**Hand-over note after the customer visit: automatic liquid dispenser, twelve channels, six plates**

The customer supplies equipment to small makers of nucleic acid extraction kits. These firms fill 96-well plates by hand pipette and can't keep up. They want a benchtop machine that fills six plates in one run through twelve channels. Sixty machines a year. It is a mid-priced product, so tooling has to pay for itself at that number.

**Plates and liquid**
- Plates follow ANSI/SLAS 1 and 4: 127.76 x 85.48 mm, wells at 9 mm. Standard plates are 14 mm high, deep-well plates 44 mm.
- The liquids are near-neutral, salty water-based buffers.
- Doses run up to 900 µL in one go, settable in steps of 1 µL or finer.
- Six deep-well plates at 900 µL a well must be done within four minutes.
- All six plates are loaded away from the machine and carried to it together. Filled, the six weigh up to 3 kg.
- Priming and rinsing liquid must be caught in the machine.

**Room**
- Bench space is 1,400 mm long and 700 mm deep, including everything that moves, opens or sticks out.
- Closed, it may be 550 mm high, so that staff can see over it.
- Two people carry it: 60 kg at most.
- Supply is 230 V through a standard detachable cord.

**Use**
- People lean on the machine. A hand pressing with 200 N on the base must not jam anything.
- Spills and leaks must not reach drives or electrics.
- A blocked outlet must be noticed by the machine, not by the kit's end user.
- If a plate is set wrongly, or a hand is in the way, the outlets may press down with 30 N at most.
- A stop button beside the controls must make every drive dead.
- Any access cover must stay where it is let go.

---

**1. What the brief asks of the drives**

Six plates of 96 wells, twelve at a time, make 48 rows. Four minutes leave 5 s a row for filling, emptying and moving on. The six filled plates weigh up to 3 kg. The hardest loads come from people: 200 N on the base, and a hand under the outlets.

**2. Plates move, liquid stands still**

A head that travels over fixed plates gives a shorter machine, but drags twelve filled tubes over open wells. I move the plates on a tray under a head that only rises and falls. The price is length: tray plus travel.

So the plates stand side by side, with the needle row along their long side. Bays at 88 mm pitch give a tray of 630 and a travel of 565 mm, including the trough for priming. With the long sides in the direction of travel, six plates need about 780 mm of tray and 750 of travel before any trough. That is more than the 1,400 allowed.

The tray lifts off by two handles. Two coned pins locate it, both 30 mm behind its middle line, so it can't be put on the wrong way round.

**3. A low deck under an overhanging housing**

Pumps and controller board sit in a housing above the tray, on a column set back 180 mm. This leaves 161 mm of open working height. Three uprights of 10 mm aluminium plate carry the housing on forward arms, so the covers carry little.

The base plate is 8 mm aluminium, pocketed 6 deep. The pockets cover about 0.2 m² and save about 3 kg.

**4. Driving the tray without opening the deck to spills**

- **Guide:** one stainless 15 mm miniature rail with two blocks 300 apart. A 200 N hand on the tray's end loads the nearer block with 200 x 465/300 = 310 N, against a rating of 4.61 kN. At the tray's long edge it also rolls the carriage with 200 N x 75 mm = 15 N m, about 1 kN over the rail's width of 15 mm, shared by both blocks.
- **Motor:** only 25.8 mm lie between base plate and deck, so the motor stands shaft down in the column. A 20-tooth pulley moves the belt 60 mm a turn, and 250 mm/s needs only 250 rpm.
- **Force:** about 4 kg of moving parts and 3 kg of load at 2 m/s² take 14 N. The drive is rated at 60 N. Its 1.2 N m on a 9.55 mm radius gives 126 N at most. An encoder keeps position.
- **Slot:** the carriage reaches up through a 21 mm slot. A rubber lip 3 high stands round it, and a 40 mm stainless strip roofs it. The strip runs through the moving carriage, so the slot is never bare.
- **Leaning hand:** a Z-section rail under each side of the slot rests on two posts 720 apart. With 50 mm of deck acting as its flange, its second moment is about 3,700 mm⁴, and 200 N at mid-span bends it about 2 mm. The belt arm passes 3.8 mm below.

**5. A head that is lifted but never driven down**

A screw fixed to the head would press with the motor's full force. Here the head only lies on the nut's block, held by two light springs. The head weighs about 0.54 kg, or 5.3 N. The springs add 2 x 1.5 N at rest and 2 x 5.7 N when the head stays behind for the full 55 mm. That makes 8 to 17 N. The tube loops add an estimated 6 N at the top, so the worst case is 23 N.

The Tr8 x 2 screw locks itself and needs no brake. The tips reach from 8 mm above a bay's floor to 63 mm, which is 19 over a deep-well plate. Each 20G needle has its own hub and set screw, so one can be changed alone.

**6. One pump for each channel**

A single pump with a manifold gives unequal doses as soon as one needle clogs. Twelve plungers on one crossbar need about 12 x 13 = 156 N for a dose, and a clogged channel can get most of it: up to 20 bar. So each channel has its own captive stepper, plunger and valve.

- **Dose:** a 10 mm plunger over 12.7 mm displaces 78.5 x 12.7 = 997 µL. A full step of 0.00635 mm gives 0.5 µL.
- **Blockage:** the motor current is fixed low, so it stalls at 47 N / 78.5 mm² = 6 bar. The valve stands 10. A flag that fails to reach its sensor at the end of discharge reports the blockage.
- **Wetted parts:** zirconia plunger, PTFE lip seal, acetal head, PEEK and EPDM valve, FEP tube, 316 hub and needle. The plastics, EPDM and zirconia suit neutral salt solutions. 316 can pit where strong chloride stands in it: the customer must name the salts, and hub, needle and the lip seal's spring be soaked in them. If they pit, they need another alloy.
- **Alignment:** the plunger's shoe floats in its holder, so the gland alone guides it.
- **Leaks:** a wiper stops what passes the seal. A spout and hose lead it to a pan that drains at the back.

**7. Keeping liquid, mains and people apart**

Pumps stand left of a partition and the controller board right of it, under a tray that catches what runs in at the lid's hinges. Mains units sit on one panel that comes out at the back. A fan blows filtered air into the column, and two hatches keep most of it from under the plates. Some can still leave by the head's slot.

The stop button sits on the right end wall, beside the screen. Its two contacts each open one of two relays in series. The relays are not force-guided, so the controller must test them before each start.

The lid weighs about 1.4 kg with its centre some 135 mm from the hinges: 1.9 N m. Four torque hinges hold 2.8 N m.

**8. Making sixty a year**

No piece gets a mould or die.

- **Covers and brackets:** laser-cut, bent or rolled sheet, with an inside bend radius equal to the sheet's thickness, and welded seams. Steel for deck and shell, 5052 for column, lid and floor.
- **Frame and drive pieces:** milled 6061, anodised, mostly in two set-ups. Blocks drop into shallow seats of the base plate and are bolted from above.
- **Hubs, plunger holders, glands and posts:** turned from bar.
- **Bought:** motors, guides, belt, valves, plungers, seals, fittings, screen, supply, hinges and sensors.

**9. Assembly and service**

1. Press the posts into the base plate; screw on rail, blocks and sensors.
2. Fit carriage, motor and idler; thread and tension the belt.
3. Fit both deck halves, saddle, strip and carrier.
4. Set on the column cover and lay the housing's floor on it. Lower each upright, with its dowels pressed in, into the base plate's hole and slot, bolt it from below, then screw the floor to the arms.
5. Bolt in the head's drive as one unit; add tray, needle bar and needles.
6. Fit pan, duct, partition and shelf, then the pumps, each built aside.
7. Fit tubes, board, spill tray and power panel; wire up.
8. Lower the housing over all, with lid, screen and stop button, then join its cables and the inlet tubes through the open lid.

For service, the front deck half comes off for the guide once carrier, strip and saddle are away. A rear panel and a deck hatch give access to the belt tensioner.

**10. Check against the brief**

| Target | Verdict |
|---|---|
| Twelve channels, six plates, both heights | Met: bays 86.2 x 128.5, tips clear 44 mm plates by 19 |
| 900 µL in one go, 1 µL steps | Met by geometry: 997 and 0.5 µL; accuracy to be tested |
| Four minutes | 48 rows x about 2 s = 96 s, plus settling; to be tested |
| Plates carried together, 3 kg | The tray takes all six; loading past the guard (see weak spots) to be checked |
| Priming liquid caught | Met: lift-out trough on the tray, 68 x 130 x 40 mm = 0.35 L inside, against 12 mL for a full stroke of all pumps |
| 1,400 x 700 | 1,253 long over button and tray travel, 558 deep with the lid laid back; to be checked with the guard |
| 550 high | 497 over the lid pulls; to be checked with the guard |
| 60 kg | Estimated at 44 to 50 kg without the guard; to be weighed with it |
| 230 V, detachable cord | Met: C14 inlet |
| 200 N on the base | About 2 mm of the 3.8 used; to be tested |
| Spills and leaks | Barriers in place for board and slot. The lid's 1 mm seam is open over the first pump, the stop button's cable and the screen's back: it needs a gasket or gutter, then a test with water |
| Blocked outlet noticed | Provided, at the end of the stroke; to be tested |
| 30 N downward | 23 N by estimate; to be tested |
| Stop button | Provided; relay fault test to be proved |
| Cover stays put | Lid met: 2.8 against 1.9 N m; guard to be checked |
| Mid price | Not costed; pieces and hours at sixty a year must be priced before release |

Weak spots. All stay open until cured:
- The front is open, and the tray can push a hand with up to 126 N: guarding is missed. Before release, a guard must close off the needles and the tray's whole travel, with a switch proved to stop both tray and head. The model has none yet. Four things have to be worked out:
  - How it opens for loading. With the lid laid back, the machine reaches 554 mm behind its front. A flap as high as the 161 mm opening, swung straight out, would make that 715, which is 15 too many. It has to fold up clear of the screen, or slide.
  - Its ends. The tray's handles pass the housing by 13.5 mm on the left and 36.5 on the right.
  - What holds it wherever it is let go.
  - How its switch opens both motor relays, and how far the tray runs on without current before a hand can reach it.

  The verdicts above on loading, space, height, weight, price and covers must be checked again with it.
- 23 N on one needle tip can prick a finger. It can also bend the needle: with a free tip, 32 mm of cannula buckles at about 12 N. The same guard must keep fingers out. It can't stop a wrongly set plate from bending a needle: a stiffer needle must be worked out. Softer springs alone won't do, as head and tube loops can already press with 11 N.
- The head has no encoder, so a lost step shows only at the next homing. Until then the tray could drive a plate into needles that hang too low. The motor needs an encoder, which the controller reads before each move of the tray.

design.py (build123d, millimetres) builds the pieces and their assembly, and ends with product, the parts list, where each made piece names the folder of its shop programs. Its other words: bodies: what moves as one, the first standing still; joins: how the copies of a body hold; joints: a tree, each at 0 in the pose drawn; after: joints that move first; holds_by: the pair that keeps a setting, or hand, or load; stops: copies that meet at the end of a range; couples: gears, screws, belts and cables; springs: their two ends; cables: drawn only; order: each copy with the way it comes from, and how far; show: about six seconds of the product at work; in_place: wound, tied or threaded where it sits; carries: the load of its use; yearly: how many are made in a year; spec: the ratings, loads, sizes and flows of such a product; drives: what moves each axis; tools: tool points with their payload; unit: two parts of one bought reducer or screw. Part 1 of 4:

FILE: design.py
"""Automatic liquid dispenser: a six-bay tray runs under twelve needles, each fed by a plunger pump of its own."""

import math
from functools import cache

from build123d import *


# ---------------------------------------------------------------- skin
LENGTH, DEPTH, HEIGHT = 1200, 350, 492
FOOT_H, DECK_Z, HOOD_Z = 20, 55, 216
CORNER_R = 40
SKIN, SHEET, THIN = 1.2, 1.5, 1.0  # covers; lid, floor and brackets; stainless pans
COLUMN_L, COLUMN_Y = 1190, 180
SEAM = 0.2  # root gap of a welded seam
REAR_Y = DEPTH - SKIN  # inside of the rear wall
HEAD_X = 27
HEAD_SLOT_W, HEAD_SLOT_Z = 30, 116
SCREEN_X, SCREEN_Z = 317, 355
BEZEL, GLASS, DISPLAY = (282, 178), (241, 137), (223, 125)
BEZEL_T, SCREEN_CASE, SCREEN_DEEP = 4, (258, 158), 36
SCREEN_LUGS = [(u * 90, v * 68) for u in (-1, 1) for v in (-1, 1)]
SCREEN_CLAMP, SCREEN_JACK = (16, 32, 4), 16.5  # the jack screw, from the lug
LID_L, LID_Y, HINGE_Y, LID_GAP = 1100, 26, 290, 1
TOP_RAIL, TOP_RAIL_YS = (LID_L, 26, 16), (LID_Y - 3, HINGE_Y + 37)  # length, flat, lip
PULL_XS, PULL_Y, PULL, PULL_CUP, PULL_SCREWS = (-272, 272), 58, (82, 38, 5), (52, 32, 18), (-33, 33)
PULL_LIP = 10  # a fingertip hooks under it
HINGE_XS, HINGE_L, HINGE_W, HINGE_KNUCKLE, LID_OPENS = (-450, -150, 150, 450), 50, 40, 6, 180
HINGE_HOLES = [(u * 17, 13) for u in (-1, 1)]  # of one leaf, from the pin
LID_RIB, LID_RIB_Y, LID_RIB_ASIDE = (240, 20, 14), 165, 40  # length, flat, lip; one beside each hinge
STOP_Y, STOP_Z = 150, 330  # the stop button, on the right end wall beside the screen

# ---------------------------------------------------------------- base and frame
PLATE_T, PLATE_INSET = 8, 3
PLATE_Z = FOOT_H + PLATE_T
UNDER_DECK = DECK_Z - SKIN
FEET = [(x or aside, y) for x in (-520, 0, 520) for y, aside in ((55, 0), (300, 20))]  # the middle rear one stands clear of its upright's bolts
FOOT_STUD = 13  # it ends under the deck rail
PLATE_POCKETS = [(u * x, y, length, width) for u in (-1, 1) for x, y, length, width in (
    (188, 42, 316, 56), (435, 42, 122, 56), (188, 124, 316, 36), (462, 124, 176, 36), (150, 306, 220, 56), (380, 306, 130, 56), (490, 205, 140, 100))] + [(20, 180, 540, 52), (10, 236, 520, 40)]
POCKET_DEPTH = 6
DRAIN_D, POCKET_DRAINS = 5.5, [pocket[:2] for pocket in PLATE_POCKETS]
BLOCK_SEAT, BLOCK_PLAY, BLOCK_R, BOLT_HEAD_Z = 1.5, 0.2, 3, 45.5  # each block stands in a seat of the plate, and is bolted from above
BLOCK_Z = PLATE_Z - BLOCK_SEAT
DECK_POSTS = [(x, 300) for x in (-470, 0, 470)] + [(x, 210) for x in (-575, 575)]  # the deck is screwed to these
POST_D, POST_SPIGOT = 12, (8, 7)
POST_HOLE, POST_THREAD = POST_SPIGOT[0] - 0.03, 11
DECK_RAIL, DECK_RAIL_WEB = (1140, 14, 16, 12), 28  # length, top, depth, foot; one on each side of the slot, with its web so far from the slot's middle
RAIL_POST_X, RAIL_POST_H = 360, UNDER_DECK - DECK_RAIL[2] - PLATE_Z  # the deck rails lie on these, just beyond the belt arm's travel
DECK_SEAM_Y, DECK_SEAM, DECK_LEDGE = 174, 0.5, (1100, 24)  # the deck parts at the column's foot
END_X, END_W, END_L = 582, 20, 124
DECK_SCREW_YS, END_BOLT_YS, STRIP_SCREW_YS = (-51, 51), (-30, 30), (-8, 8)  # from the rail
COLUMN_FLANGE, COLUMN_SCREWS = 18, [(x, COLUMN_Y + 12) for x in (-500, -300, -100, 100, 300, 500)]
COLUMN_LIP, COLUMN_LIPS = 12, [(-280, 506), (270, 528)]  # x and length; they stiffen the rear wall over and under its windows
FRONT_LIP, FRONT_LIPS = 8, [(-250, 500), (300, 480)]  # and these the front wall, under the housing's floor
UPRIGHT_T, UPRIGHT_XS = 10, (-545, -16, 545)
LEG_Y, LEG_FOOT, LEG_NOTCH_Z, LEG_TOP_Z = 203, (268, 342), 62, 452
ARM_Y, ARM_NOSE_Y, ARM_NOSE_Z, ARM_TOP_Z = 8, 22, 242, 270
SHELL_REST, SHELL_REST_XS = (50, 20, 16), (-530, UPRIGHT_XS[1], 530)
LEG_BOLT_YS, LEG_DOWEL_YS, ARM_SCREW_YS = (287, 323), (274, 336), (30, 130)
DOWEL_D, DOWEL_L, DOWEL_DEEP = 5, 16, 10  # pins are pressed in pairs into an edge, against a stop of the press
DOWEL_PLAY, DOWEL_SLOT = 0.03, 1  # the other piece has a hole for one pin, and for the other a slot so much longer than wide
HATCH_XS, HATCH_Y, HATCH, HATCH_WINDOW = (-310, 200), 250, (284, 102), (260, 94)  # under the column: the way to belt, tensioner and sensors
HATCH_SCREW_XS, GROMMET_HOLE, GROMMET_Y = (-136, 136), 8, 311
LEG_WINDOWS = [(171, 244, 56, 28), (276, 138, 104, 116), (280, 262, 96, 84), (280, 372, 96, 104)]  # y, z, width, height
COLUMN_SCREW_ZS, HOOD_SCREW_ZS = (90, 180), (250, 440)
FLOOR_Z = HOOD_Z + SHEET  # top of the housing's floor
FLOOR_GAP, FLOOR_FLANGE = 0.6, 20
FLOOR_SCREW_XS, FLOOR_SCREW_Z = (-400, -160, 140, 400), HOOD_Z + 12
TUBE_SLOT = (HEAD_X, 88, 14, 118, 6)  # x, y, length, width, corner
PARTITION_X, PARTITION_YS, PARTITION_TOP, PARTITION_SCREW_YS = 110, (10, 342), 480, (40, 160, 330)  # clear of the tubes' loops with the head at the top
PARTITION_FOOT, PARTITION_WINDOW = 20, (270, 56, 116, 44, 8)
SPILL_TRAY, SPILL_Y, SPILL_SCREW_YS, SPILL_SCREW_Z = (436, 184, 20), 242, (200, 284), LEG_TOP_Z + 12
SPILL_X = PARTITION_X + SHEET + SPILL_TRAY[0] / 2

# ---------------------------------------------------------------- X axis
RAIL_Y, RAIL_X, RAIL_L, RAIL_SEAT = 88, 14, 1000, 1
MGN15 = dict(w=15, h=10, waist=12.6, pitch=40, top=16, gap=4, block_w=32, block_l=42.1, holes=(20, 25), deep=4)
MGN12 = dict(w=12, h=8, waist=10, pitch=25, top=13, gap=3, block_w=27, block_l=45.4, holes=(20, 20), deep=3.5)
RAIL_Z = PLATE_Z - RAIL_SEAT
RAIL_GUTTER = 7  # the seat is so much wider behind the rail, and drains there
RAIL_SEAT_AT, RAIL_SEAT_SIZE = (RAIL_X, RAIL_Y + RAIL_GUTTER / 2), (RAIL_L + 16, MGN15["w"] + RAIL_GUTTER, 6)
RAIL_DRAINS = [(RAIL_X + x, RAIL_Y + (MGN15["w"] + RAIL_GUTTER) / 2) for x in (-450, -150, 150, 450)]
X_RANGE, X_LIMIT = (-562, 3), -558  # the buffers; the limit sensor. The last row of wells is at -555.5, and home at 0
TRAY_X, TRAY_L, TRAY_W, TRAY_T, CARRIER_Z = 291, 630, 150, 10, 60
TRAY_Z = CARRIER_Z + TRAY_T
BAYS, BAY_PITCH, BAY, BAY_DEPTH = 6, 88, (86.2, 128.5, 2), 4  # for plates to ANSI/SLAS 1-2004, 85.48 x 127.76
TRAY_POCKET, TRAY_POCKET_DEPTH = (70, 112, 8), 3  # under each bay
BAY_XS = [-180 + k * BAY_PITCH for k in range(BAYS)]
HANDLE_X, HANDLE_SPAN, HANDLE_D, HANDLE_RISE, HANDLE_REACH, HANDLE_LEAN, HANDLE_R = 310, 120, 6, 25, 36, 55, 9
TRAY_PINS = [(u * 309, 30) for u in (-1, 1)]  # turned round, the tray would have to stand in the column to find them
TRAY_PIN, TRAY_PIN_CONE, TRAY_PIN_SHANK, PIN_SEAT, PIN_SLOT = (5.9, 1.5), (1.5, 5), (4, 8), 6, 1  # diameter and length of land, tip and shank
SEAT, SEAT_X, SEAT_SCREWS = (80, TRAY_W, 14), HEAD_X - TRAY_X, [(u * 25, v * 71) for u in (-1, 1) for v in (-1, 1)]
TROUGH = (70, 132, 41)
SEAT_OPENING = (TROUGH[0] + 3, TROUGH[1] + 3)
CARRIAGE_L, CARRIAGE_W, CARRIAGE_FLOOR, RIB, BLOCK_XS = 400, 36, 5, (360, 14), (-150, 150)
CARRIAGE_Z = RAIL_Z + MGN15["top"]
DECK_SLOT, LIP_H = (1000, 21, 6), 3  # a rubber lip stands round the slot, and the strip roofs both
SADDLE, SADDLE_FLOOR, SADDLE_PLAY, SADDLE_Z = (320, 64, 6), 2.5, 0.2, DECK_Z + LIP_H + 1  # length, width, corner
STRIP_L, STRIP_W, STRIP_Z, STRIP_SEAT = 1178, 40, SADDLE_Z + SADDLE_FLOOR + 1, (14, 30)
TUNNEL = (STRIP_W + 4, 6.5)  # under the carrier, for the strip and its screws
SADDLE_H = CARRIER_Z + TUNNEL[1] - SADDLE_Z
RIB_SCREWS = [(x, 0) for x in range(-150, 151, 60)]
CHEEK_SCREWS = [(x, v * (SADDLE[1] + TUNNEL[0]) / 4) for x in range(-150, 151, 100) for v in (-1, 1)]
CARRIER_POCKET, CARRIER_POCKET_YS, CARRIER_POCKET_DEPTH = (580, 32, 8), (-54, 54), 8
PADS, PAD_D, PAD_H, PAD_FLOOR = [(-189, 0), (189, 0)], 12, STRIP_Z - CARRIAGE_Z - CARRIAGE_FLOOR - 0.2, 7.5
BELT_Y, BELT_Z, BELT_W, BELT_PITCH, PULLEY_TEETH = 235, 35.5, 9, 3, 20  # HTD 3M
BELT_BACK, BELT_LAND = 0.8, 0.38
PULLEY_R = PULLEY_TEETH * BELT_PITCH / (2 * math.pi)
PULLEY_FACE, PULLEY_FLANGE, PULLEY_FLANGE_D, PULLEY_HUB = 10.3, 1.2, 23, (14, 7.5)
X_MOTOR_X, IDLER_X = 380, -352
NEMA23 = dict(side=56.4, length=56, pitch=47.14, pilot=38.1, boss=1.6, shaft=8, shaft_l=24, flange=5)
ENCODER = (48, 20)
NEMA17 = dict(side=42.3, length=40, pitch=31, pilot=22, boss=2)
X_PILOT, Z_PILOT, PUMP_BORE = NEMA23["pilot"] + 0.1, NEMA17["pilot"] + 0.1, NEMA17["pilot"] + 0.05
X_MOUNT, X_MOUNT_TUNNEL, HUB_ROOM = (60, 60, 18.5), (30, 15), 18  # the belt runs 9.5 from the motor's face
TENSIONER, TENSIONER_FOOT, TENSIONER_TUNNEL = (40, 40, 24), (64, 6), (28, 15)
TENSIONER_BOLTS, TENSIONER_PLAY = [(u * 10, v * 26) for u in (-1, 1) for v in (-1, 1)], 8
ANCHOR, ANCHOR_GAP, DRAW_Z = (12, 32, 25.5), 10, 47.5  # its screw draws the belt to 60 N a run, when the rear run sounds 35 Hz
ANCHOR_X = IDLER_X - TENSIONER[0] / 2 - ANCHOR_GAP - ANCHOR[0] / 2
IDLER_BEARING, IDLER_BEARING_Z = (5, 13, 4), 32  # 695-2RS
IDLER_SPACER = (7.5, 5.1, PLATE_Z + TENSIONER_TUNNEL[1] - IDLER_BEARING_Z - 2 * IDLER_BEARING[2])
BELT_ARM_W, BELT_ARM_T, BELT_ARM_SCREWS = 80, 3, [(u * 30, v * 12) for u in (-1, 1) for v in (-1, 1)]
BELT_RUN_Y = BELT_Y - PULLEY_R
BELT_ARM_YS, BELT_ARM_WINDOW = (-CARRIAGE_W / 2, BELT_RUN_Y - RAIL_Y + 5), (0, 73, 62, 48, 8)  # from the rail
KEEL_YS, KEEL_H, DIP_YS, DIP_DEPTH = (17, 123), 13, (23, 43), 9  # the arm is deep between rail and belt clamp, and dips 3.8 clear under the deck rail
BELT_CLAMP, BELT_CLAMP_SCREWS = (60, 18, 11), [(x, -8) for x in (-24, -11, 11, 24)]  # from the belt's front run
BUFFER_Y, BUFFER, STOP_BLOCK, STOP_BOLT_YS = 165, (15, 10), (12, 32, 23.5), (-10, 10)
BUFFER_XS = (TRAY_X + X_RANGE[0] - BELT_ARM_W / 2, TRAY_X + X_RANGE[1] + BELT_ARM_W / 2)  # their faces
BUFFER_Z = CARRIAGE_Z - BELT_ARM_T / 2
FLAG_W, FLAG_SCREWS, FLAG_REACH, FLAG_DROP = 12, [(0, 104), (0, 118)], 174, 11  # from the rail
SENSOR_HOLES, SENSOR_BASE, SENSOR_FORK, SENSOR_GAP = (-10, 10), (26, 7, 3), (13.4, 6, 9), 5
X_SENSORS = [(TRAY_X + x, RAIL_Y + FLAG_REACH) for x in (X_LIMIT - FLAG_W / 2, FLAG_W / 2)]  # the flag's leading edge trips them

# ---------------------------------------------------------------- Z axis and head
Z_RANGE = (-10, 45)  # the tips go from 8 over a bay's floor to 19 over a deep-well plate
NEEDLES, NEEDLE_PITCH = 12, 9  # wells to ANSI/SLAS 4-2004
NEEDLE_YS = [RAIL_Y + (k - (NEEDLES - 1) / 2) * NEEDLE_PITCH for k in range(NEEDLES)]
BAR_W, BAR_H, BAR_Y, BAR_Z = 18, 14, 22, 132
BAR_DOWEL_D, BAR_DOWEL_XS = 3, (-6, 6)
HUB_D, HUB_PLAY, HUB_BODY, HUB_NOSE, HUB_GROOVE, HUB_PASSAGE = 6, 0.03, (8.5, 10), (3, 6), (5, 4), 2
CANNULA, CANNULA_SOCKET = (0.9, 38, 0.58), (0.95, 6)  # 20G to ISO 9626: outside, length, bore
PORT_DEPTH, PORT_THREAD, PORT_CORE = 8.5, 6.5, 5  # the flat-bottomed M6 port of a flangeless fitting, in hub and valve
HUB_TOP = BAR_H + HUB_BODY[1]
SLIDE_Y, SLIDE_T, SLIDE_W, SLIDE_WIDE, SLIDE_STEP_Z, SLIDE_TOP = 184, 10, 20, 36, 222, 354
Z_BLOCK_Z, Z_RAIL_Z, Z_RAIL_L = 250, 259.5, 125
Z_RAIL_Y = SLIDE_Y + SLIDE_T + MGN12["top"]
Z_PLATE_Y = Z_RAIL_Y - RAIL_SEAT
SEAT_SPARE = 1  # rail and block lie against the right shoulders of their seats, which are so much wider
Z_PLATE_T, Z_PLATE_XS, Z_PLATE_BOTTOM = 10, (UPRIGHT_XS[1] + UPRIGHT_T / 2 - HEAD_X, 46), 190
Z_PLATE_BOLT_ZS, Z_PLATE_DOWEL_ZS, Z_PLATE_ENTRY = (232, 340), (205, 362), 8
Z_BRACKET_Z, Z_BRACKET_T, Z_BRACKET_W, Z_BRACKET_SCREW_XS = SLIDE_TOP + Z_RANGE[1], 8, 46, (-16, 16)
Z_SCREW_Y, Z_SCREW_L, Z_LEAD = 168, 150, 2
NUT_BLOCK, NUT_BORE, NUT_PCD, LIFT_SCREW_XS = (48, 30, 12), 10.4, 16, (-10.5, 10.5)
LIFT_Z = SLIDE_TOP - NUT_BLOCK[2]  # here the head lies on the nut block
NUT_Z = LIFT_Z - NUT_BLOCK[2]
FLOAT = Z_RANGE[1] - Z_RANGE[0]
GUIDE_XS, GUIDE_D, GUIDE_L, GUIDE_HOLE = (-17, 17), 6, 100, 6.2
HEAD_SPRING = dict(wire=0.6, outer=8.5, active_coils=30, free_length=108, fitted_length=GUIDE_L - NUT_BLOCK[2])  # 1.5 N as fitted, 5.7 N at the float's end
Z_SENSOR_X, Z_FLAG_SCREW_XS = 30, (-5, 5)
Z_STOP_D = 6
Z_STOP = (10.5, Z_BLOCK_Z - MGN12["block_l"] / 2 + Z_RANGE[0] - Z_STOP_D / 2)

# ---------------------------------------------------------------- pumps
PUMPS, PUMP_PITCH = 12, 45
PUMP_XS = [-530 + k * PUMP_PITCH for k in range(PUMPS)]
PUMP_SIDE, PUMP_Z, PUMP_MOTOR_L, PUMP_NOSE, STROKE = 43, 318, 34, (14, 26), 12.7  # 12.7 x the plunger's area is 1 mL
OVERRUN = 0.5  # from each end of the stroke to its stop
PLUNGER_RANGE = (-STROKE - OVERRUN, OVERRUN)
PLUNGER_D, PLUNGER_L, PLUNGER_SOCKET = 10, 38, 5
ROD_D, ROD_SHANK, ROD_STUB = 6, 5, 6  # of the motor's rod: plain in the holder, then M4
SHOE_FLANGE, SHOE_SLEEVE, SHOE_PIVOT = (15.4, 2.5), (12, 7), (3, 0.5)
WAVE_WASHER = dict(outer=15.6, inner=12.8, sheet=0.2, high=0.9)
HOLDER_D, HOLDER_L, HOLDER_FLAG_Z, HOLDER_SKIRT, HOLDER_PILOT = 19, 22, 2.5, (16, 3), ROD_D + 0.1
HOLDER_Z = PUMP_NOSE[1] - PLUNGER_RANGE[0]
HOLDER_THREAD = ROD_SHANK + ROD_STUB + 0.5
CUP_D, CUP_Z = 16.2, 16  # the shoe floats 0.4 each way in it
CAP_T, CAP_BORE, CAP_PRESS = 1.5, 13, 0.04
CAP_SPIGOT = HOLDER_L - CUP_Z - SHOE_FLANGE[1] - WAVE_WASHER["high"]
HOUSING_H, PUMP_SCREW_ZS, TIE_SINK = 70, (12, 58), 39
HOUSING_WINDOW, SIDE_WINDOW = (14.5, 46, 25, 3.5), (20, 46, 31, 8)  # width, height, middle, corner; the front one's sill is level with the motor's pilot
GLAND_FLANGE, GLAND_NOSE, SEAL_ROOM = (26, 3), (14, 3), 3  # the nose clamps a lip seal 10 x 14 x 3
GLAND_SPIGOT = HOUSING_H - HOLDER_Z - HOLDER_L - CAP_T - OVERRUN
GLAND_SEAT, GLAND_PLAY, GLAND_BORE, SOCKET_D = GLAND_FLANGE[0] + 0.2, 0.06, PLUNGER_D + 0.1, PLUNGER_D + 0.05
SEAL_DEPTH = GLAND_FLANGE[1] + GLAND_NOSE[1] + SEAL_ROOM
SEAL_RELIEF = 13  # the chamber's mouth opens at 45 degrees to this: the seal's inner lip stands free, and the pressure reaches its groove
WEEP_GROOVE, WEEP_Z, WIPER_GROOVE, WIPER_Z = (13, 2.65), -1.5, (12.6, 2), -4.85  # diameter and width; the middle, from the gland's flange. The wiper is an O-ring 10 x 1.5
SPOUT, SPOUT_HOLE, SPOUT_ROOT, SPOUT_NOTCH = (2.5, 25, 1.9), 2.47, 7, 3  # outside, length, bore; it starts so far from the plunger's axis
PUMP_HEAD_H, CHAMBER, PASSAGE_D, PORT_SEAL = 32, (10.4, 26.5), 1.5, (5, 0.8)
VALVE, VALVE_COIL, VALVE_SCREW_XS, VALVE_SEAT = (40, 22, 14), (20, 30), (-16.5, 16.5), 1.1
FITTING_HEAD, FITTING_L, FITTING_THREAD, FERRULE_D = (8, 10), 11, 5, 4.8  # it stands so far out of its port, and so much of its thread is in
VALVE_SOCKET, VALVE_SOCKET_AT, SENSOR_SOCKET = (8, 8, 6), (4, 11, 35), (9, 6, 6)
VALVE_Z = HOUSING_H + PUMP_HEAD_H
PORT_Z = PUMP_Z + VALVE_Z + VALVE[2] / 2
SHELF_XS, SHELF_ZS, SHELF_SCREW_ZS, SHELF_FLANGE = (-556, -8), (272, 450), (279, 437), 20
SHELF_WINDOW, LEAD_Z = (20, 24), 288  # one for each pump's leads, and one through which its inlet fitting is turned
PUMP_Y = LEG_Y - SHEET - PUMP_SIDE / 2
PAN_X, PAN_Y, PAN = -280, 165, (515, 80, 20)
PAN_DRAIN, DRAIN_HOLE, DRAIN_ROOM, DRAIN_OUT_Z, DRAIN_BARB = (-515, 194), 10.2, 22, 100, (8, 14)
TUBE_D, TUBE_BEND, COMB_HOLE, COMB_FOOT, COMB_SCREW_YS = 3, 20, 5, 18, (100, 140)
COMB_X = UPRIGHT_XS[1] + COMB_FOOT - 7

# ---------------------------------------------------------------- electrics
BOARD_XS, BOARD_W, BOARD_R, BOARD_X, BOARD_Y, BOARD_T, STANDOFF_H = (-170, 214), 130, 3, 310, 275, 1.6, 8
BOARD_HOLES = [(x, y) for x in (-164, -55, 55, 160, 208) for y in (-59, 59)]
BOARD_Z = HOOD_Z + STANDOFF_H
PUMP_SOCKETS = [(-137.5 + k * 25, 46) for k in range(PUMPS)]
SOCKETS = {name: (x, -50) for name, x in (("Z motor", -140), ("Z home", -120), ("lid", -104), ("screen", -84), ("RS-232", -36), ("X step", -12), ("X limit", 10), ("X home", 26),
                                          ("fan", 42), ("stop", 78), ("X power", 140), ("supply", 188))}
TERMINAL_PITCH, TERMINAL_MOUTH = 5.08, (-5.3, 4)  # the board's screw terminal; a wire enters at this y and z from its pin
FLOOR_PORT = (398, 199, 220, 16, 6)  # cables and air pass here from the column
FLOOR_VENTS = [(-400, 222, 220, 20, 6), (-160, 222, 220, 20, 6), (195, 199, 130, 16, 6)]  # air for the pumps and the board
DUCT_X, DUCT_Y, DUCT, DUCT_SCREW_XS = -285, 280, (500, 84, 25), (-235, 235)
PANEL_X, PANEL_Z, PANEL, PANEL_WINDOW = 265, 136, (536, 152), (520, 126)
PANEL_SCREWS = [(x, v * 69.5) for x in (-240, -80, 80, 240) for v in (-1, 1)]
SERVICE_X, SERVICE, SERVICE_WINDOW = -280, (440, PANEL[1]), (424, PANEL_WINDOW[1])
SERVICE_SCREWS = [(x, z) for x in (-200, 0, 200) for _, z in PANEL_SCREWS[:2]]
DRIVER_AT, SUPPLY_AT, FILTER_AT, INLET_AT, FAN_AT = (-213, 0), (-58, 0), (125, -34), (135, 28), (212, 0)  # on the power panel
PANEL_EARTHS = [(85, z) for z in (44, 26, 8)] + [(60, -48)]  # for the inlet, the supply, the frame and the filter
DRIVER_HOLES, SUPPLY_HOLES, FILTER_HOLES, INLET_HOLES = [(0, -55), (0, 55)], [(u * 75, v * 25) for u in (-1, 1) for v in (-1, 1)], [(-30, 0), (30, 0)], [(-20, 0), (20, 0)]
INLET_CUT, INLET_OFFSET, INLET_PINS = (27.5, 47.5), 13.5, [(-7, -2), (0, 2), (7, -2)]
FAN_SIDE, FAN_PITCH, FAN_BORE, FAN_FLANGE = 80, 71.5, 76.4, 4
PLUG_AT = (150, 440)  # the mains plug, on the bench
VENT_W, VENT_PITCH = 4, 8
HOOD_VENTS = [(SCREEN_X, 330, 30, 60), (PAN_X, 462, 56, 30)]  # x, z, slots, their length
SERIAL_X, SERIAL_Z, SERIAL_CUT, SERIAL_HOLES = 490, 300, (19.5, 11), (-12.5, 12.5)  # D-sub 9 to IEC 60807-3
REED_Y, REED_Z, REED_HOLES = 60, 474, (-8, 8)
MAGNET_Y = REED_Y + 8  # over one blade of the reed
BOND_Y, BOND_ZS = 212, (140, 90, 115, 165, 260)  # the frame's earth screws: for the power panel, base cover, column cover, floor and shell
EARTH_X, EARTH_Y, COLUMN_EARTH = 490, 250, (470, COLUMN_Y + 12)  # the covers' studs
TAG_T, LOCK_T = 0.8, 0.8
CLIP_REACH, CLIP_BAND = 10.5, 1.2  # of a P-clip, from its screw to its cable
PLATE_CLIPS = [(x + u * CLIP_REACH, y + 22) for (x, y), u in zip(X_SENSORS, (-1, 1))]
LID_CLIP, SCREEN_CLIP = (110, 400), (170, 330)  # y, z on the partition

PITCH = {3: 0.5, 4: 0.7, 5: 0.8, 6: 1, 8: 1.25}
CLEAR = {3: 3.4, 4: 4.5, 5: 5.5}
COVER_HOLE = 4.8  # for M4 in bent and rolled covers
CLINCH_HOLE = {3: 4.2, 4: 5.4}
PRESS = 0.02  # a pressed pin's hole is reamed so much under size
LEAD_IN = 0.5
UP, DOWN, RIGHT, LEFT, BACK, FRONT = (0, 0, 1), (0, 0, -1), (1, 0, 0), (-1, 0, 0), (0, 1, 0), (0, -1, 0)
ON, UNDER = (Align.CENTER, Align.CENTER, Align.MIN), (Align.CENTER, Align.CENTER, Align.MAX)


# ================================================================ features
def square(a, b=None):
    """Four points about the origin, a apart in x and b in y."""
    return [(u * a / 2, v * (b or a) / 2) for u in (-1, 1) for v in (-1, 1)]


def row(length, pitch):
    """The screw holes of a profile rail."""
    count = int((length - 12) // pitch) + 1
    return [(k - (count - 1) / 2) * pitch for k in range(count)]


def about(centres, offsets):
    return [(x + u, y + v) for x, y in centres for u, v in offsets]


def level(points, z):
    return [(x, y, z) for x, y in points]


def facing(points, out):
    """Places at the points, with z along out."""
    return [Location(Plane(origin=p, z_dir=out)) for p in points]


def drill(points, out, d, depth):
    with Locations(*facing(points, out)):
        Cylinder(d / 2, depth, align=UNDER, mode=Mode.SUBTRACT)


def drill_blind(points, out, d, depth):
    """With the point of a 118 degree drill."""
    drill(points, out, d, depth)
    with Locations(*[place * Pos(0, 0, -depth) for place in facing(points, out)]):
        Cone(0, d / 2, 0.3 * d, align=UNDER, mode=Mode.SUBTRACT)


def tap(points, out, d, depth):
    """A blind thread; its core hole runs three pitches further."""
    drill(points, out, d, depth)
    drill(points, out, {8: 6.8}.get(d, d - PITCH[d]), depth + 3 * PITCH[d])


def counterbore(points, out, d, through, depth):
    drill(points, out, CLEAR[d], through)
    drill(points, out, {3: 6, 4: 8}[d], depth)


def dowel_seats(hole, slot, out, d, depth):
    """For a pair of pins: a reamed hole, and in line with it a slot that takes up the error of their pitch; each has a lead-in."""
    drill([hole], out, d + DOWEL_PLAY, depth)
    lead_in(hole, out, d + DOWEL_PLAY)
    for wider, deep, taper in ((0, depth, 0), (2 * LEAD_IN, LEAD_IN, 45)):
        with BuildSketch(Plane(origin=slot, x_dir=Vector(slot) - Vector(hole), z_dir=-Vector(out))) as outline:
            SlotCenterToCenter(DOWEL_SLOT, d + DOWEL_PLAY + wider)
        extrude(outline.sketch, amount=deep, taper=taper, mode=Mode.SUBTRACT)


def pin_holes(points, out, d):
    """Reamed for pressed pins."""
    drill_blind(points, out, d - PRESS, DOWEL_DEEP + 1)


def tube_port(point, out):
    """M6, with a flat floor for the ferrule of a flangeless fitting."""
    drill([point], out, 6, PORT_THREAD)
    drill([point], out, PORT_CORE, PORT_DEPTH)


def seated_block(length, width, height, bolt_ys=()):
    """A block for a seat of the base plate, with its counterbored bolt holes."""
    with BuildPart() as body:
        with BuildSketch():
            RectangleRounded(length, width, BLOCK_R)
        extrude(amount=height)
        if bolt_ys:
            counterbore([(0, y, height) for y in bolt_ys], UP, 4, height, BLOCK_Z + height - BOLT_HEAD_Z)
    return body.part


def countersink(points, out, d, through):
    """For ISO 10642."""
    drill(points, out, CLEAR[d], through)
    with Locations(*facing(points, out)):
        Cone(CLEAR[d] / 2, 1.12 * d, 1.12 * d - CLEAR[d] / 2, align=UNDER, mode=Mode.SUBTRACT)


def lead_in(point, out, d):
    """Chamfers the mouth of a seat."""
    with Locations(*facing([point], out)):
        Cone(d / 2, d / 2 + LEAD_IN, LEAD_IN, align=UNDER, mode=Mode.SUBTRACT)


def cut_holes(points, d):
    with Locations(*points):
        Circle(d / 2, mode=Mode.SUBTRACT)


def cut_window(x, y, length, width, r):
    with Locations((x, y)):
        RectangleRounded(length, width, r, mode=Mode.SUBTRACT)


def flange(middle, out, up, length, height, t, wider=0):
    """A square bend of inside radius t and its leg. middle: where the bend starts, on the sheet's outer face; the leg rises to height from that face and is wider at each end."""
    side = Plane(origin=middle, x_dir=out, z_dir=Vector(out).cross(Vector(up)))
    with BuildPart() as bent:
        with BuildSketch(side):
            with Locations((0, 2 * t)):
                Circle(2 * t)
                Circle(t, mode=Mode.SUBTRACT)
            Rectangle(2 * t, 2 * t, align=Align.MIN, mode=Mode.INTERSECT)
        extrude(amount=length / 2, both=True)
        with BuildSketch(side):
            with Locations((t, 2 * t)):
                Rectangle(t, height - 2 * t, align=Align.MIN)
        extrude(amount=length / 2 + wider, both=True)
    return bent.part


def four_walls(length, width, y, z, up, height, t):
    """The walls of a folded box; the long ones cover the ends of the short ones, and the corners are welded."""
    return [*(flange((0, y + v * (width / 2 - 2 * t), z), (0, v, 0), up, length - 4 * t, height, t, 2 * t) for v in (-1, 1)),
            *(flange((u * (length / 2 - 2 * t), y, z), (u, 0, 0), up, width - 4 * t, height, t, t - SEAM) for u in (-1, 1))]


def angle(length, flat, lip, t=SKIN):
    """A stiffener that lies under z = 0, with its lip at the back."""
    with BuildPart() as rail:
        Box(length, flat, t, align=UNDER)
        add(flange((0, flat / 2, 0), BACK, DOWN, length, lip, t))
    return rail.part


def deck_part(front, back):
    """So much of the deck, with its walls, as lies between y = front and y = back."""
    with BuildPart() as deck:
        with Locations((0, DEPTH / 2, 0)):
            Box(LENGTH - 4 * SKIN, DEPTH - 4 * SKIN, SKIN, align=UNDER)
        add(four_walls(LENGTH, DEPTH, DEPTH / 2, 0, DOWN, DECK_Z - FOOT_H, SKIN))
        with Locations((0, (front + back) / 2, 0)):
            Box(LENGTH, back - front, DECK_Z, align=UNDER, mode=Mode.INTERSECT)
    return deck.part


def band(length, front):
    """The plan of a cover that is rolled round four corners and welded in the middle of its back."""
    with BuildSketch() as plan:
        with Locations((0, (front + DEPTH) / 2)):
            RectangleRounded(length, DEPTH - front, CORNER_R)
            RectangleRounded(length - 2 * SKIN, DEPTH - front - 2 * SKIN, CORNER_R - SKIN, mode=Mode.SUBTRACT)
        with Locations((0, DEPTH)):
            Rectangle(SEAM, 4 * SKIN, mode=Mode.SUBTRACT)
    return plan.sketch


def wall(y):
    """A sketch plane across the machine at y, with x to the right and z upward; it extrudes toward the front."""
    return Plane.XZ.offset(-y)


END_BLOCKS = [(u * END_X, RAIL_Y) for u in (-1, 1)]
FRONT_SCREWS = about(END_BLOCKS, [(0, y) for y in DECK_SCREW_YS])
STRIP_SCREWS = about(END_BLOCKS, [(0, y) for y in STRIP_SCREW_YS])
RAIL_POSTS = about([(0, RAIL_Y)], square(2 * RAIL_POST_X, 2 * DECK_RAIL_WEB + DECK_RAIL[3]))
RAIL_SCREWS = [(RAIL_X + x, RAIL_Y) for x in row(RAIL_L, MGN15["pitch"])]
STOP_BLOCKS = [(x + u * (BUFFER[1] + STOP_BLOCK[0] / 2), BUFFER_Y) for x, u in zip(BUFFER_XS, (-1, 1))]
BASE_BOLTS = about(END_BLOCKS, [(0, y) for y in END_BOLT_YS]) + about(STOP_BLOCKS + [(ANCHOR_X, BELT_Y)], [(0, y) for y in STOP_BOLT_YS])
BLOCK_SEATS = [(x, y, length + BLOCK_PLAY, width + BLOCK_PLAY) for (length, width, *_), places in (
    ((END_W, END_L), END_BLOCKS), (STOP_BLOCK, STOP_BLOCKS), (ANCHOR, [(ANCHOR_X, BELT_Y)]), (X_MOUNT, [(X_MOTOR_X, BELT_Y)])) for x, y in places]
X_MOTOR_SCREWS = about([(X_MOTOR_X, BELT_Y)], square(NEMA23["pitch"]))
HATCH_SCREWS = [(x + u, HATCH_Y) for x in HATCH_XS for u in HATCH_SCREW_XS]
DECK_GROMMETS = [(x, GROMMET_Y) for x, _ in X_SENSORS]
X_SENSOR_SCREWS = about(X_SENSORS, [(0, y) for y in SENSOR_HOLES])
LEG_BOLTS, LEG_DOWELS, ARM_SCREWS = ([(x, y) for x in UPRIGHT_XS for y in ys] for ys in (LEG_BOLT_YS, LEG_DOWEL_YS, ARM_SCREW_YS))
BLOCK_SCREWS = about([(x, 0) for x in BLOCK_XS], square(*MGN15["holes"]))
TENSIONER_SCREWS = about([(IDLER_X, BELT_Y)], TENSIONER_BOLTS)
HANDLE_SCREWS = square(2 * HANDLE_X, HANDLE_SPAN)
NUT_SCREWS = square(NUT_PCD / math.sqrt(2))
Z_BLOCK_SCREWS = about([(0, Z_BLOCK_Z)], square(*MGN12["holes"]))
PARTITION_SCREWS = [(PARTITION_X + PARTITION_FOOT - 8, y) for y in PARTITION_SCREW_YS]
DUCT_SCREWS = [(DUCT_X + x, DUCT_Y - DUCT[1] / 2 + 7) for x in DUCT_SCREW_XS]
STANDOFFS = about([(BOARD_X, BOARD_Y)], BOARD_HOLES)
FRAME_HINGE_STUDS, LID_HINGE_STUDS = ([(x + u, HINGE_Y + way * v) for x in HINGE_XS for u, v in HINGE_HOLES] for way in (1, -1))
SHELF_SCREWS = [(x, z) for x in UPRIGHT_XS[:2] for z in SHELF_SCREW_ZS]
PUMP_SCREWS = [(x, PUMP_Z + z) for x in PUMP_XS for z in PUMP_SCREW_ZS]
COLUMN_REAR_SCREWS = [(x, z) for x in UPRIGHT_XS for z in COLUMN_SCREW_ZS]
HOOD_SCREWS = [(x, z) for x in UPRIGHT_XS for z in HOOD_SCREW_ZS]
REAR_PANEL_SCREWS = about([(PANEL_X, PANEL_Z)], PANEL_SCREWS) + about([(SERVICE_X, PANEL_Z)], SERVICE_SCREWS)


# ================================================================ covers
def make_base_cover():
    """The deck under the column."""
    with BuildPart() as cover:
        add(deck_part(DECK_SEAM_Y + DECK_SEAM / 2, DEPTH))
        with BuildSketch():
            with Locations((X_MOTOR_X, BELT_Y + 3)):
                RectangleRounded(NEMA23["side"] + 6, NEMA23["side"] + 12, 3)
            with Locations(*[(x, HATCH_Y) for x in HATCH_XS]):
                RectangleRounded(*HATCH_WINDOW, 10)
            with Locations(*[(x, sum(LEG_FOOT) / 2) for x in UPRIGHT_XS]):
                RectangleRounded(UPRIGHT_T + 3, LEG_FOOT[1] - LEG_FOOT[0] + 3, 1)
        extrude(amount=-SKIN, mode=Mode.SUBTRACT)
        for points, d in ((DECK_POSTS, COVER_HOLE), (COLUMN_SCREWS, CLINCH_HOLE[4]), (HATCH_SCREWS, CLINCH_HOLE[3]), (DECK_GROMMETS, GROMMET_HOLE), ([(EARTH_X, EARTH_Y)], 4)):
            drill(level(points, 0), UP, d, SKIN)
    return cover.part


def make_front_cover():
    """The deck under the tray; it lifts off by itself, for the guide, the buffers and what is spilt."""
    with BuildPart() as cover:
        add(deck_part(0, DECK_SEAM_Y - DECK_SEAM / 2))
        with BuildSketch():
            with Locations((0, RAIL_Y)):
                RectangleRounded(*DECK_SLOT)
        extrude(amount=-SKIN, mode=Mode.SUBTRACT)
        drill(level(FRONT_SCREWS, 0), UP, COVER_HOLE, SKIN)
        drill(level(STRIP_SCREWS, 0), UP, CLEAR[3], SKIN)
    return cover.part


def make_deck_ledge():
    # Spot welded under the base cover's edge; the front cover lies on it
    with BuildPart() as ledge:
        with BuildSketch():
            RectangleRounded(*DECK_LEDGE, 3)
        extrude(amount=-SKIN)
    return ledge.part


def make_deck_hatch():
    # Keeps the fan's air out of the belt's room, and so from under the plates
    with BuildPart() as hatch:
        with BuildSketch():
            RectangleRounded(*HATCH, 4)
            cut_holes([(x, 0) for x in HATCH_SCREW_XS], CLEAR[3])
        extrude(amount=SHEET)
    return hatch.part


def make_deck_rail():
    # A Z section, spot welded under the front cover along the slot's edge; 200 N between its posts bend it less than 2
    length, top, depth, foot = DECK_RAIL
    with BuildPart() as rail:
        with Locations((0, -(top + 2 * SKIN) / 2, 0)):
            Box(length, top - 2 * SKIN, SKIN, align=UNDER)
        add(flange((0, -2 * SKIN, 0), BACK, DOWN, length, depth - 2 * SKIN, SKIN))
        add(flange((0, -SKIN, 2 * SKIN - depth), DOWN, BACK, length, foot, SKIN))
    return rail.part


def make_slot_cover():
    """Roofs the slot and its lip. It runs between saddle and carrier; it is spring hard, so a hand can press it onto the lip."""
    with BuildPart() as strip:
        with BuildSketch():
            RectangleRounded(STRIP_L, STRIP_W, 3)
            cut_holes([(x, y - RAIL_Y) for x, y in STRIP_SCREWS], CLEAR[3])
        extrude(amount=SHEET)
    return strip.part


def make_strip_seat():
    # Lies under an end of the slot cover
    with BuildPart() as seat:
        with BuildSketch():
            RectangleRounded(*STRIP_SEAT, 3)
            cut_holes([(0, y) for y in STRIP_SCREW_YS], CLEAR[3])
        extrude(amount=STRIP_Z - DECK_Z)
    return seat.part


def make_column_cover():
    straight = COLUMN_L - 2 * CORNER_R - 20
    with BuildPart() as cover:
        extrude(band(COLUMN_L, COLUMN_Y), amount=HOOD_Z - DECK_Z)
        with BuildSketch(wall(COLUMN_Y + SKIN)):
            with Locations((HEAD_X, HOOD_Z - DECK_Z)):
                RectangleRounded(HEAD_SLOT_W, 2 * (HOOD_Z - HEAD_SLOT_Z), 4)
            Rectangle(straight + 4, 4 * SKIN)  # room for the foot's bend and its reliefs
            for x, length in FRONT_LIPS:
                with Locations((x, HOOD_Z - DECK_Z)):
                    Rectangle(length + 4, 4 * SKIN)
        extrude(amount=SKIN, mode=Mode.SUBTRACT)
        add([flange((x, COLUMN_Y, HOOD_Z - DECK_Z - 2 * SKIN), UP, BACK, length, FRONT_LIP, SKIN) for x, length in FRONT_LIPS])
        add(flange((0, COLUMN_Y, 2 * SKIN), DOWN, BACK, straight, COLUMN_FLANGE, SKIN))
        drill([(x, y, SKIN) for x, y in COLUMN_SCREWS], UP, COVER_HOLE, SKIN)
        drill([(*COLUMN_EARTH, SKIN)], UP, 4, SKIN)
        with BuildSketch(wall(DEPTH)):
            with Locations((0, -DECK_Z)):
                for x, window in ((PANEL_X, PANEL_WINDOW), (SERVICE_X, SERVICE_WINDOW)):
                    with Locations((x, PANEL_Z)):
                        RectangleRounded(*window, 3)
                with Locations(*REAR_PANEL_SCREWS):
                    Circle(CLINCH_HOLE[3] / 2)
                with Locations(*COLUMN_REAR_SCREWS):
                    Circle(COVER_HOLE / 2)
                with Locations((PAN_DRAIN[0], DRAIN_OUT_Z)):
                    Circle(DRAIN_HOLE / 2)
                for x, length in COLUMN_LIPS:
                    with Locations((x, DECK_Z), (x, HOOD_Z)):
                        Rectangle(length + 4, 4 * SKIN)
        extrude(amount=SKIN, mode=Mode.SUBTRACT)
        add([flange((x, DEPTH, z), out, FRONT, length, COLUMN_LIP, SKIN) for x, length in COLUMN_LIPS for z, out in ((2 * SKIN, DOWN), (HOOD_Z - DECK_Z - 2 * SKIN, UP))])
    return cover.part


def make_housing_shell():
    with BuildPart() as shell:
        extrude(band(LENGTH, 0), amount=HEIGHT - HOOD_Z)
        with BuildSketch(wall(SKIN)):
            with Locations((SCREEN_X, SCREEN_Z - HOOD_Z)):
                RectangleRounded(SCREEN_CASE[0] + 1, SCREEN_CASE[1] + 1, 2)
        extrude(amount=SKIN, mode=Mode.SUBTRACT)
        with BuildSketch(wall(DEPTH)):
            with Locations((0, -HOOD_Z)):
                with Locations(*HOOD_SCREWS, *[(x, FLOOR_SCREW_Z) for x in FLOOR_SCREW_XS]):
                    Circle(COVER_HOLE / 2)
                with Locations((EARTH_X, BOND_ZS[4])):
                    Circle(4 / 2)
                with Locations(*[(x, PORT_Z) for x in PUMP_XS]):
                    Circle(8.3 / 2)
                for x, z, slots, length in HOOD_VENTS:
                    with Locations((x, z)):
                        with GridLocations(VENT_PITCH, 1, slots, 1):
                            SlotOverall(length, VENT_W, rotation=90)
                with Locations((SERIAL_X, SERIAL_Z)):
                    RectangleRounded(*SERIAL_CUT, 3)
                    with Locations(*[(x, 0) for x in SERIAL_HOLES]):
                        Circle(3.1 / 2)
        extrude(amount=SKIN, mode=Mode.SUBTRACT)
        drill([(LENGTH / 2, STOP_Y, STOP_Z - HOOD_Z)], RIGHT, 22.3, SKIN)  # IEC 60947-5-1, 22 mm
    return shell.part


def make_shell_rest():
    # Spot welded inside the shell's front; its lip stands on an upright's arm
    return angle(*SHELL_REST)


def make_housing_top():
    with BuildPart() as top:
        with BuildSketch():
            with Locations((0, DEPTH / 2)):
                RectangleRounded(LENGTH - 2 * SKIN, DEPTH - 2 * SKIN, CORNER_R - SKIN)
            cut_window(0, (LID_Y + HINGE_Y) / 2, LID_L + 2 * LID_GAP, HINGE_Y - LID_Y + 2 * LID_GAP, 5)
            for x in HINGE_XS:
                cut_window(x, HINGE_Y, HINGE_L + 2, HINGE_KNUCKLE + 2, 1)
            cut_holes(FRAME_HINGE_STUDS, 3)
        extrude(amount=SHEET)
    return top.part


def make_top_rail():
    # Spot welded under the top: the lid lies on the front one, and the rear one spreads the hinges' pull
    return angle(*TOP_RAIL)


def make_lid():
    depth = HINGE_Y - LID_GAP - LID_Y
    with BuildPart() as lid:
        with BuildSketch():
            with Locations((0, LID_Y + depth / 2)):
                RectangleRounded(LID_L, depth, 4)
            for x in PULL_XS:
                cut_window(x, PULL_Y, PULL_CUP[0] + 0.6, PULL_CUP[1] + 0.6, 4)
                cut_holes([(x + u, PULL_Y) for u in PULL_SCREWS], CLEAR[3])
            for x in HINGE_XS:
                cut_window(x, HINGE_Y, HINGE_L + 2, HINGE_KNUCKLE + 2, 1)
            cut_holes(LID_HINGE_STUDS, 3)
        extrude(amount=SHEET)
    return lid.part


def make_lid_rib():
    # Spot welded under the lid; it carries the hinge's friction to the front edge
    return angle(*LID_RIB, SHEET)


def make_housing_floor():
    # Lies on the column and hangs under the uprights' arms
    inset, bend = SKIN + FLOOR_GAP, 2 * SHEET
    front = LENGTH - 2 * CORNER_R - 20
    bays = [((a + b) / 2, b - a - UPRIGHT_T - 12) for a, b in zip(UPRIGHT_XS, UPRIGHT_XS[1:])]
    with BuildPart() as floor:
        with BuildSketch():
            with Locations((0, DEPTH / 2)):
                RectangleRounded(LENGTH - 2 * inset, DEPTH - 2 * inset, CORNER_R - inset)
            with Locations((0, inset)):
                Rectangle(front + 4, 2 * bend, mode=Mode.SUBTRACT)
            with Locations((0, REAR_Y)):
                Rectangle(UPRIGHT_XS[2] - UPRIGHT_XS[0], 2 * bend, mode=Mode.SUBTRACT)
            for x in UPRIGHT_XS:
                cut_window(x, DEPTH, UPRIGHT_T + 3, 2 * (DEPTH - LEG_Y + 2), 1)
            cut_window(HEAD_X + (sum(Z_PLATE_XS) + Z_PLATE_ENTRY) / 2, SLIDE_Y + 17, Z_PLATE_XS[1] - Z_PLATE_XS[0] + Z_PLATE_ENTRY + 6, 38, 1)
            for window in (TUBE_SLOT, FLOOR_PORT, *FLOOR_VENTS):
                cut_window(*window)
            cut_holes([PAN_DRAIN], DRAIN_ROOM)
            cut_holes(ARM_SCREWS, COVER_HOLE)
            cut_holes([(EARTH_X, EARTH_Y)], 4)
            cut_holes(PARTITION_SCREWS + DUCT_SCREWS + STANDOFFS, CLINCH_HOLE[3])
        extrude(amount=SHEET)
        add(flange((0, inset + bend, 0), FRONT, UP, front, FLOOR_FLANGE, SHEET))
        add([flange((x, REAR_Y - bend, 0), BACK, UP, length, FLOOR_FLANGE, SHEET) for x, length in bays])
        drill([(x, REAR_Y, FLOOR_SCREW_Z - HOOD_Z) for x in FLOOR_SCREW_XS], BACK, CLINCH_HOLE[4], SHEET)
    return floor.part


def make_partition():
    # Keeps splashes from the electrics
    middle, width, height = sum(PARTITION_YS) / 2, PARTITION_YS[1] - PARTITION_YS[0], PARTITION_TOP - FLOOR_Z
    with BuildPart() as partition:
        with BuildSketch(Plane.YZ):
            with Locations((middle, SHEET + height / 2)):
                Rectangle(width, height - 2 * SHEET)
            cut_window(*PARTITION_WINDOW)
            for y, way in zip(TOP_RAIL_YS, (1, -1)):  # for the top rails' lips
                cut_window(y + way * (TOP_RAIL[1] / 2 + SKIN), height, 10, 16, 1)
            cut_holes([(y, z - FLOOR_Z) for y, z in (LID_CLIP, SCREEN_CLIP)], CLINCH_HOLE[4])
            cut_holes([(REED_Y + y, REED_Z - FLOOR_Z) for y in REED_HOLES], CLINCH_HOLE[3])
            cut_holes([(y, SPILL_SCREW_Z - FLOOR_Z) for y in SPILL_SCREW_YS], CLEAR[3])
        extrude(amount=SHEET)
        add(flange((0, middle, 2 * SHEET), DOWN, RIGHT, width, PARTITION_FOOT, SHEET))
        drill([(x - PARTITION_X, y, SHEET) for x, y in PARTITION_SCREWS], UP, CLEAR[3], SHEET)
    return partition.part


def make_spill_tray():
    # Roofs the board and the floor's port, and holds 0.8 L of what runs in at the lid's hinges
    with BuildPart() as tray:
        Box(SPILL_TRAY[0] - 4 * SKIN, SPILL_TRAY[1] - 4 * SKIN, SKIN, align=ON)
        add(four_walls(*SPILL_TRAY[:2], 0, 0, UP, SPILL_TRAY[2], SKIN))
        drill([(-SPILL_TRAY[0] / 2, y - SPILL_Y, SPILL_SCREW_Z - LEG_TOP_Z) for y in SPILL_SCREW_YS], LEFT, CLINCH_HOLE[3], SKIN)
    return tray.part


def make_power_panel():
    # Carries all that is on mains, and comes out at the back
    with BuildPart() as panel:
        with BuildSketch(Plane.XZ):
            RectangleRounded(*PANEL, 4)
            cut_holes(PANEL_SCREWS + about([INLET_AT], INLET_HOLES), CLEAR[3])
            cut_holes(about([DRIVER_AT], DRIVER_HOLES) + about([SUPPLY_AT], SUPPLY_HOLES) + about([FILTER_AT], FILTER_HOLES) + about([FAN_AT], square(FAN_PITCH)), CLEAR[4])
            cut_holes(PANEL_EARTHS, 4)
            cut_window(*INLET_AT, *INLET_CUT, 1)
            for k in range(-4, 5):
                with Locations((FAN_AT[0] + k * VENT_PITCH, FAN_AT[1])):
                    SlotOverall(round(2 * math.sqrt((FAN_BORE / 2) ** 2 - (k * VENT_PITCH) ** 2)), VENT_W, rotation=90, mode=Mode.SUBTRACT)
        extrude(amount=-SHEET)
    return panel.part


def make_service_panel():
    # Comes off at the back, for the belt and its tensioner
    with BuildPart() as panel:
        with BuildSketch(Plane.XZ):
            RectangleRounded(*SERVICE, 4)
            cut_holes(SERVICE_SCREWS, CLEAR[3])
        extrude(amount=-SHEET)
    return panel.part

def make_screen_clamp():
    # Screwed to the screen's back; its jack screw presses on the shell and draws the bezel tight
    with BuildPart() as clamp:
        with BuildSketch():
            with Locations((0, SCREEN_JACK / 2)):
                RectangleRounded(*SCREEN_CLAMP[:2], 3)
            cut_holes([(0, 0)], CLEAR[4])
            cut_holes([(0, SCREEN_JACK)], 4)
        extrude(amount=SCREEN_CLAMP[2])
    return clamp.part


# ================================================================ frame
def make_base_plate():
    with BuildPart() as plate:
        with BuildSketch():
            with Locations((0, DEPTH / 2)):
                RectangleRounded(LENGTH - 2 * PLATE_INSET, DEPTH - 2 * PLATE_INSET, 5)
        extrude(amount=PLATE_T)
        with BuildSketch(Plane.XY.offset(PLATE_T)):  # the rail lies against the seat's front shoulder
            with Locations(RAIL_SEAT_AT):
                RectangleRounded(*RAIL_SEAT_SIZE)
        extrude(amount=-RAIL_SEAT, mode=Mode.SUBTRACT)
        with BuildSketch(Plane.XY.offset(PLATE_T)):
            for x, y, length, width in PLATE_POCKETS:
                with Locations((x, y)):
                    RectangleRounded(length, width, 10)
        extrude(amount=-POCKET_DEPTH, mode=Mode.SUBTRACT)
        with BuildSketch(Plane.XY.offset(PLATE_T)):
            for x, y, length, width in BLOCK_SEATS:
                with Locations((x, y)):
                    RectangleRounded(length, width, BLOCK_R)
        extrude(amount=-BLOCK_SEAT, mode=Mode.SUBTRACT)
        rims = plate.faces().sort_by(Axis.Z)[-1].inner_wires()
        chamfer([e for w in rims for x, y, *_ in BLOCK_SEATS if (w.bounding_box().center() - Vector(x, y, PLATE_T)).length < 1 for e in w.edges()], LEAD_IN)
        drill([(X_MOTOR_X, BELT_Y, PLATE_T)], UP, HUB_ROOM, PLATE_T)
        drill(level(POCKET_DRAINS + RAIL_DRAINS, PLATE_T), UP, DRAIN_D, PLATE_T)
        drill(level(RAIL_SCREWS + X_SENSOR_SCREWS, PLATE_T), UP, 3, PLATE_T)
        drill(level(BASE_BOLTS + X_MOTOR_SCREWS + TENSIONER_SCREWS + PLATE_CLIPS, PLATE_T), UP, 4, PLATE_T)
        drill(level(FEET, PLATE_T), UP, 8, PLATE_T)
        drill(level(DECK_POSTS + RAIL_POSTS, PLATE_T), UP, POST_HOLE, PLATE_T)
        drill(level(LEG_BOLTS, PLATE_T), UP, CLEAR[5], PLATE_T)
        for x in UPRIGHT_XS:
            dowel_seats(*[(x, y, PLATE_T) for y in LEG_DOWEL_YS], UP, DOWEL_D, PLATE_T)
    return plate.part


def make_upright():
    """A leg in the column, with an arm that carries the overhang; the belt passes in front of its foot."""
    with BuildPart() as upright:
        with BuildSketch(Plane.YZ):
            Polygon((LEG_FOOT[0], PLATE_Z), (LEG_FOOT[1], PLATE_Z), (LEG_FOOT[1], LEG_NOTCH_Z), (REAR_Y, LEG_NOTCH_Z), (REAR_Y, LEG_TOP_Z), (LEG_Y, LEG_TOP_Z),
                    (LEG_Y, ARM_TOP_Z), (COMB_SCREW_YS[0] - 20, ARM_TOP_Z), (ARM_NOSE_Y, ARM_NOSE_Z), (ARM_Y, ARM_NOSE_Z), (ARM_Y, FLOOR_Z), (LEG_Y, FLOOR_Z),
                    (LEG_Y, LEG_NOTCH_Z), (LEG_FOOT[0], LEG_NOTCH_Z), align=None)
            for window in LEG_WINDOWS:
                cut_window(*window, 12)
        extrude(amount=UPRIGHT_T / 2, both=True)
        tap([(0, y, PLATE_Z) for y in LEG_BOLT_YS], DOWN, 5, 11)
        pin_holes([(0, y, PLATE_Z) for y in LEG_DOWEL_YS], DOWN, DOWEL_D)
        tap([(0, y, FLOOR_Z) for y in ARM_SCREW_YS], DOWN, 4, 11)
        tap([(0, y, ARM_TOP_Z) for y in COMB_SCREW_YS], UP, 4, 11)
        tap([(0, REAR_Y, z) for z in COLUMN_SCREW_ZS + HOOD_SCREW_ZS], BACK, 4, 11)
        tap([(0, LEG_Y, z) for z in SHELF_SCREW_ZS], FRONT, 4, 11)
        drill([(UPRIGHT_T / 2, Z_PLATE_Y + Z_PLATE_T / 2, z) for z in Z_PLATE_BOLT_ZS], RIGHT, CLEAR[5], UPRIGHT_T)
        dowel_seats(*[(UPRIGHT_T / 2, Z_PLATE_Y + Z_PLATE_T / 2, z) for z in Z_PLATE_DOWEL_ZS], RIGHT, DOWEL_D, UPRIGHT_T)
        drill([(UPRIGHT_T / 2, BOND_Y, z) for z in BOND_ZS], RIGHT, 4, UPRIGHT_T)
    return upright.part


def make_end_block():
    height = UNDER_DECK - BLOCK_Z
    with BuildPart() as block:
        add(seated_block(END_W, END_L, height, END_BOLT_YS))
        tap([(0, y, height) for y in DECK_SCREW_YS], UP, 4, 11)
        tap([(0, y, height) for y in STRIP_SCREW_YS], UP, 3, 8)
    return block.part


def post_blank(height):
    """Its spigot is pressed into the base plate."""
    with BuildPart() as post:
        Cylinder(POST_D / 2, height, align=ON)
        Cylinder(POST_SPIGOT[0] / 2, POST_SPIGOT[1], align=UNDER)
        ends = post.edges().filter_by(GeomType.CIRCLE).sort_by(Axis.Z)
        chamfer([ends[0], ends[-1]], LEAD_IN)
    return post.part


def make_deck_post():
    height = UNDER_DECK - PLATE_Z
    with BuildPart() as post:
        add(post_blank(height))
        tap([(0, 0, height)], UP, 4, POST_THREAD)
    return post.part


def make_rail_post():
    return post_blank(RAIL_POST_H)


# ================================================================ X axis
def make_carriage():
    # Rides on both blocks; its rib rises through the deck
    height = SADDLE_Z - CARRIAGE_Z
    with BuildPart() as carriage:
        Box(CARRIAGE_L, CARRIAGE_W, CARRIAGE_FLOOR, align=ON)
        Box(*RIB, height, align=ON)
        countersink(level(BLOCK_SCREWS, CARRIAGE_FLOOR), UP, 3, CARRIAGE_FLOOR)
        drill(level(BELT_ARM_SCREWS, CARRIAGE_FLOOR), UP, 4, CARRIAGE_FLOOR)
        drill(level(PADS, CARRIAGE_FLOOR), UP, 3, CARRIAGE_FLOOR)
        tap(level(RIB_SCREWS, height), UP, 3, 9)
    return carriage.part


def make_saddle():
    # Reaches from the rib out over the lip; its cheeks rise to the carrier on either side of the slot cover
    with BuildPart() as saddle:
        with BuildSketch():
            RectangleRounded(*SADDLE)
        extrude(amount=SADDLE_H)
        with Locations((0, 0, SADDLE_FLOOR)):
            Box(SADDLE[0], TUNNEL[0], SADDLE_H, align=ON, mode=Mode.SUBTRACT)
        countersink(level(RIB_SCREWS, SADDLE_FLOOR), UP, 3, SADDLE_FLOOR)
        drill(level(CHEEK_SCREWS, SADDLE_H), UP, 3, SADDLE_H)
    return saddle.part


def make_slide_pad():
    # The slot cover sags onto it, and stays clear of the saddle
    with BuildPart() as pad:
        Cylinder(PAD_D / 2, PAD_H, align=ON)
        chamfer(pad.edges().sort_by(Axis.Z)[-1], 1)
        counterbore([(0, 0, PAD_H)], UP, 3, PAD_H, PAD_H - PAD_FLOOR)
    return pad.part
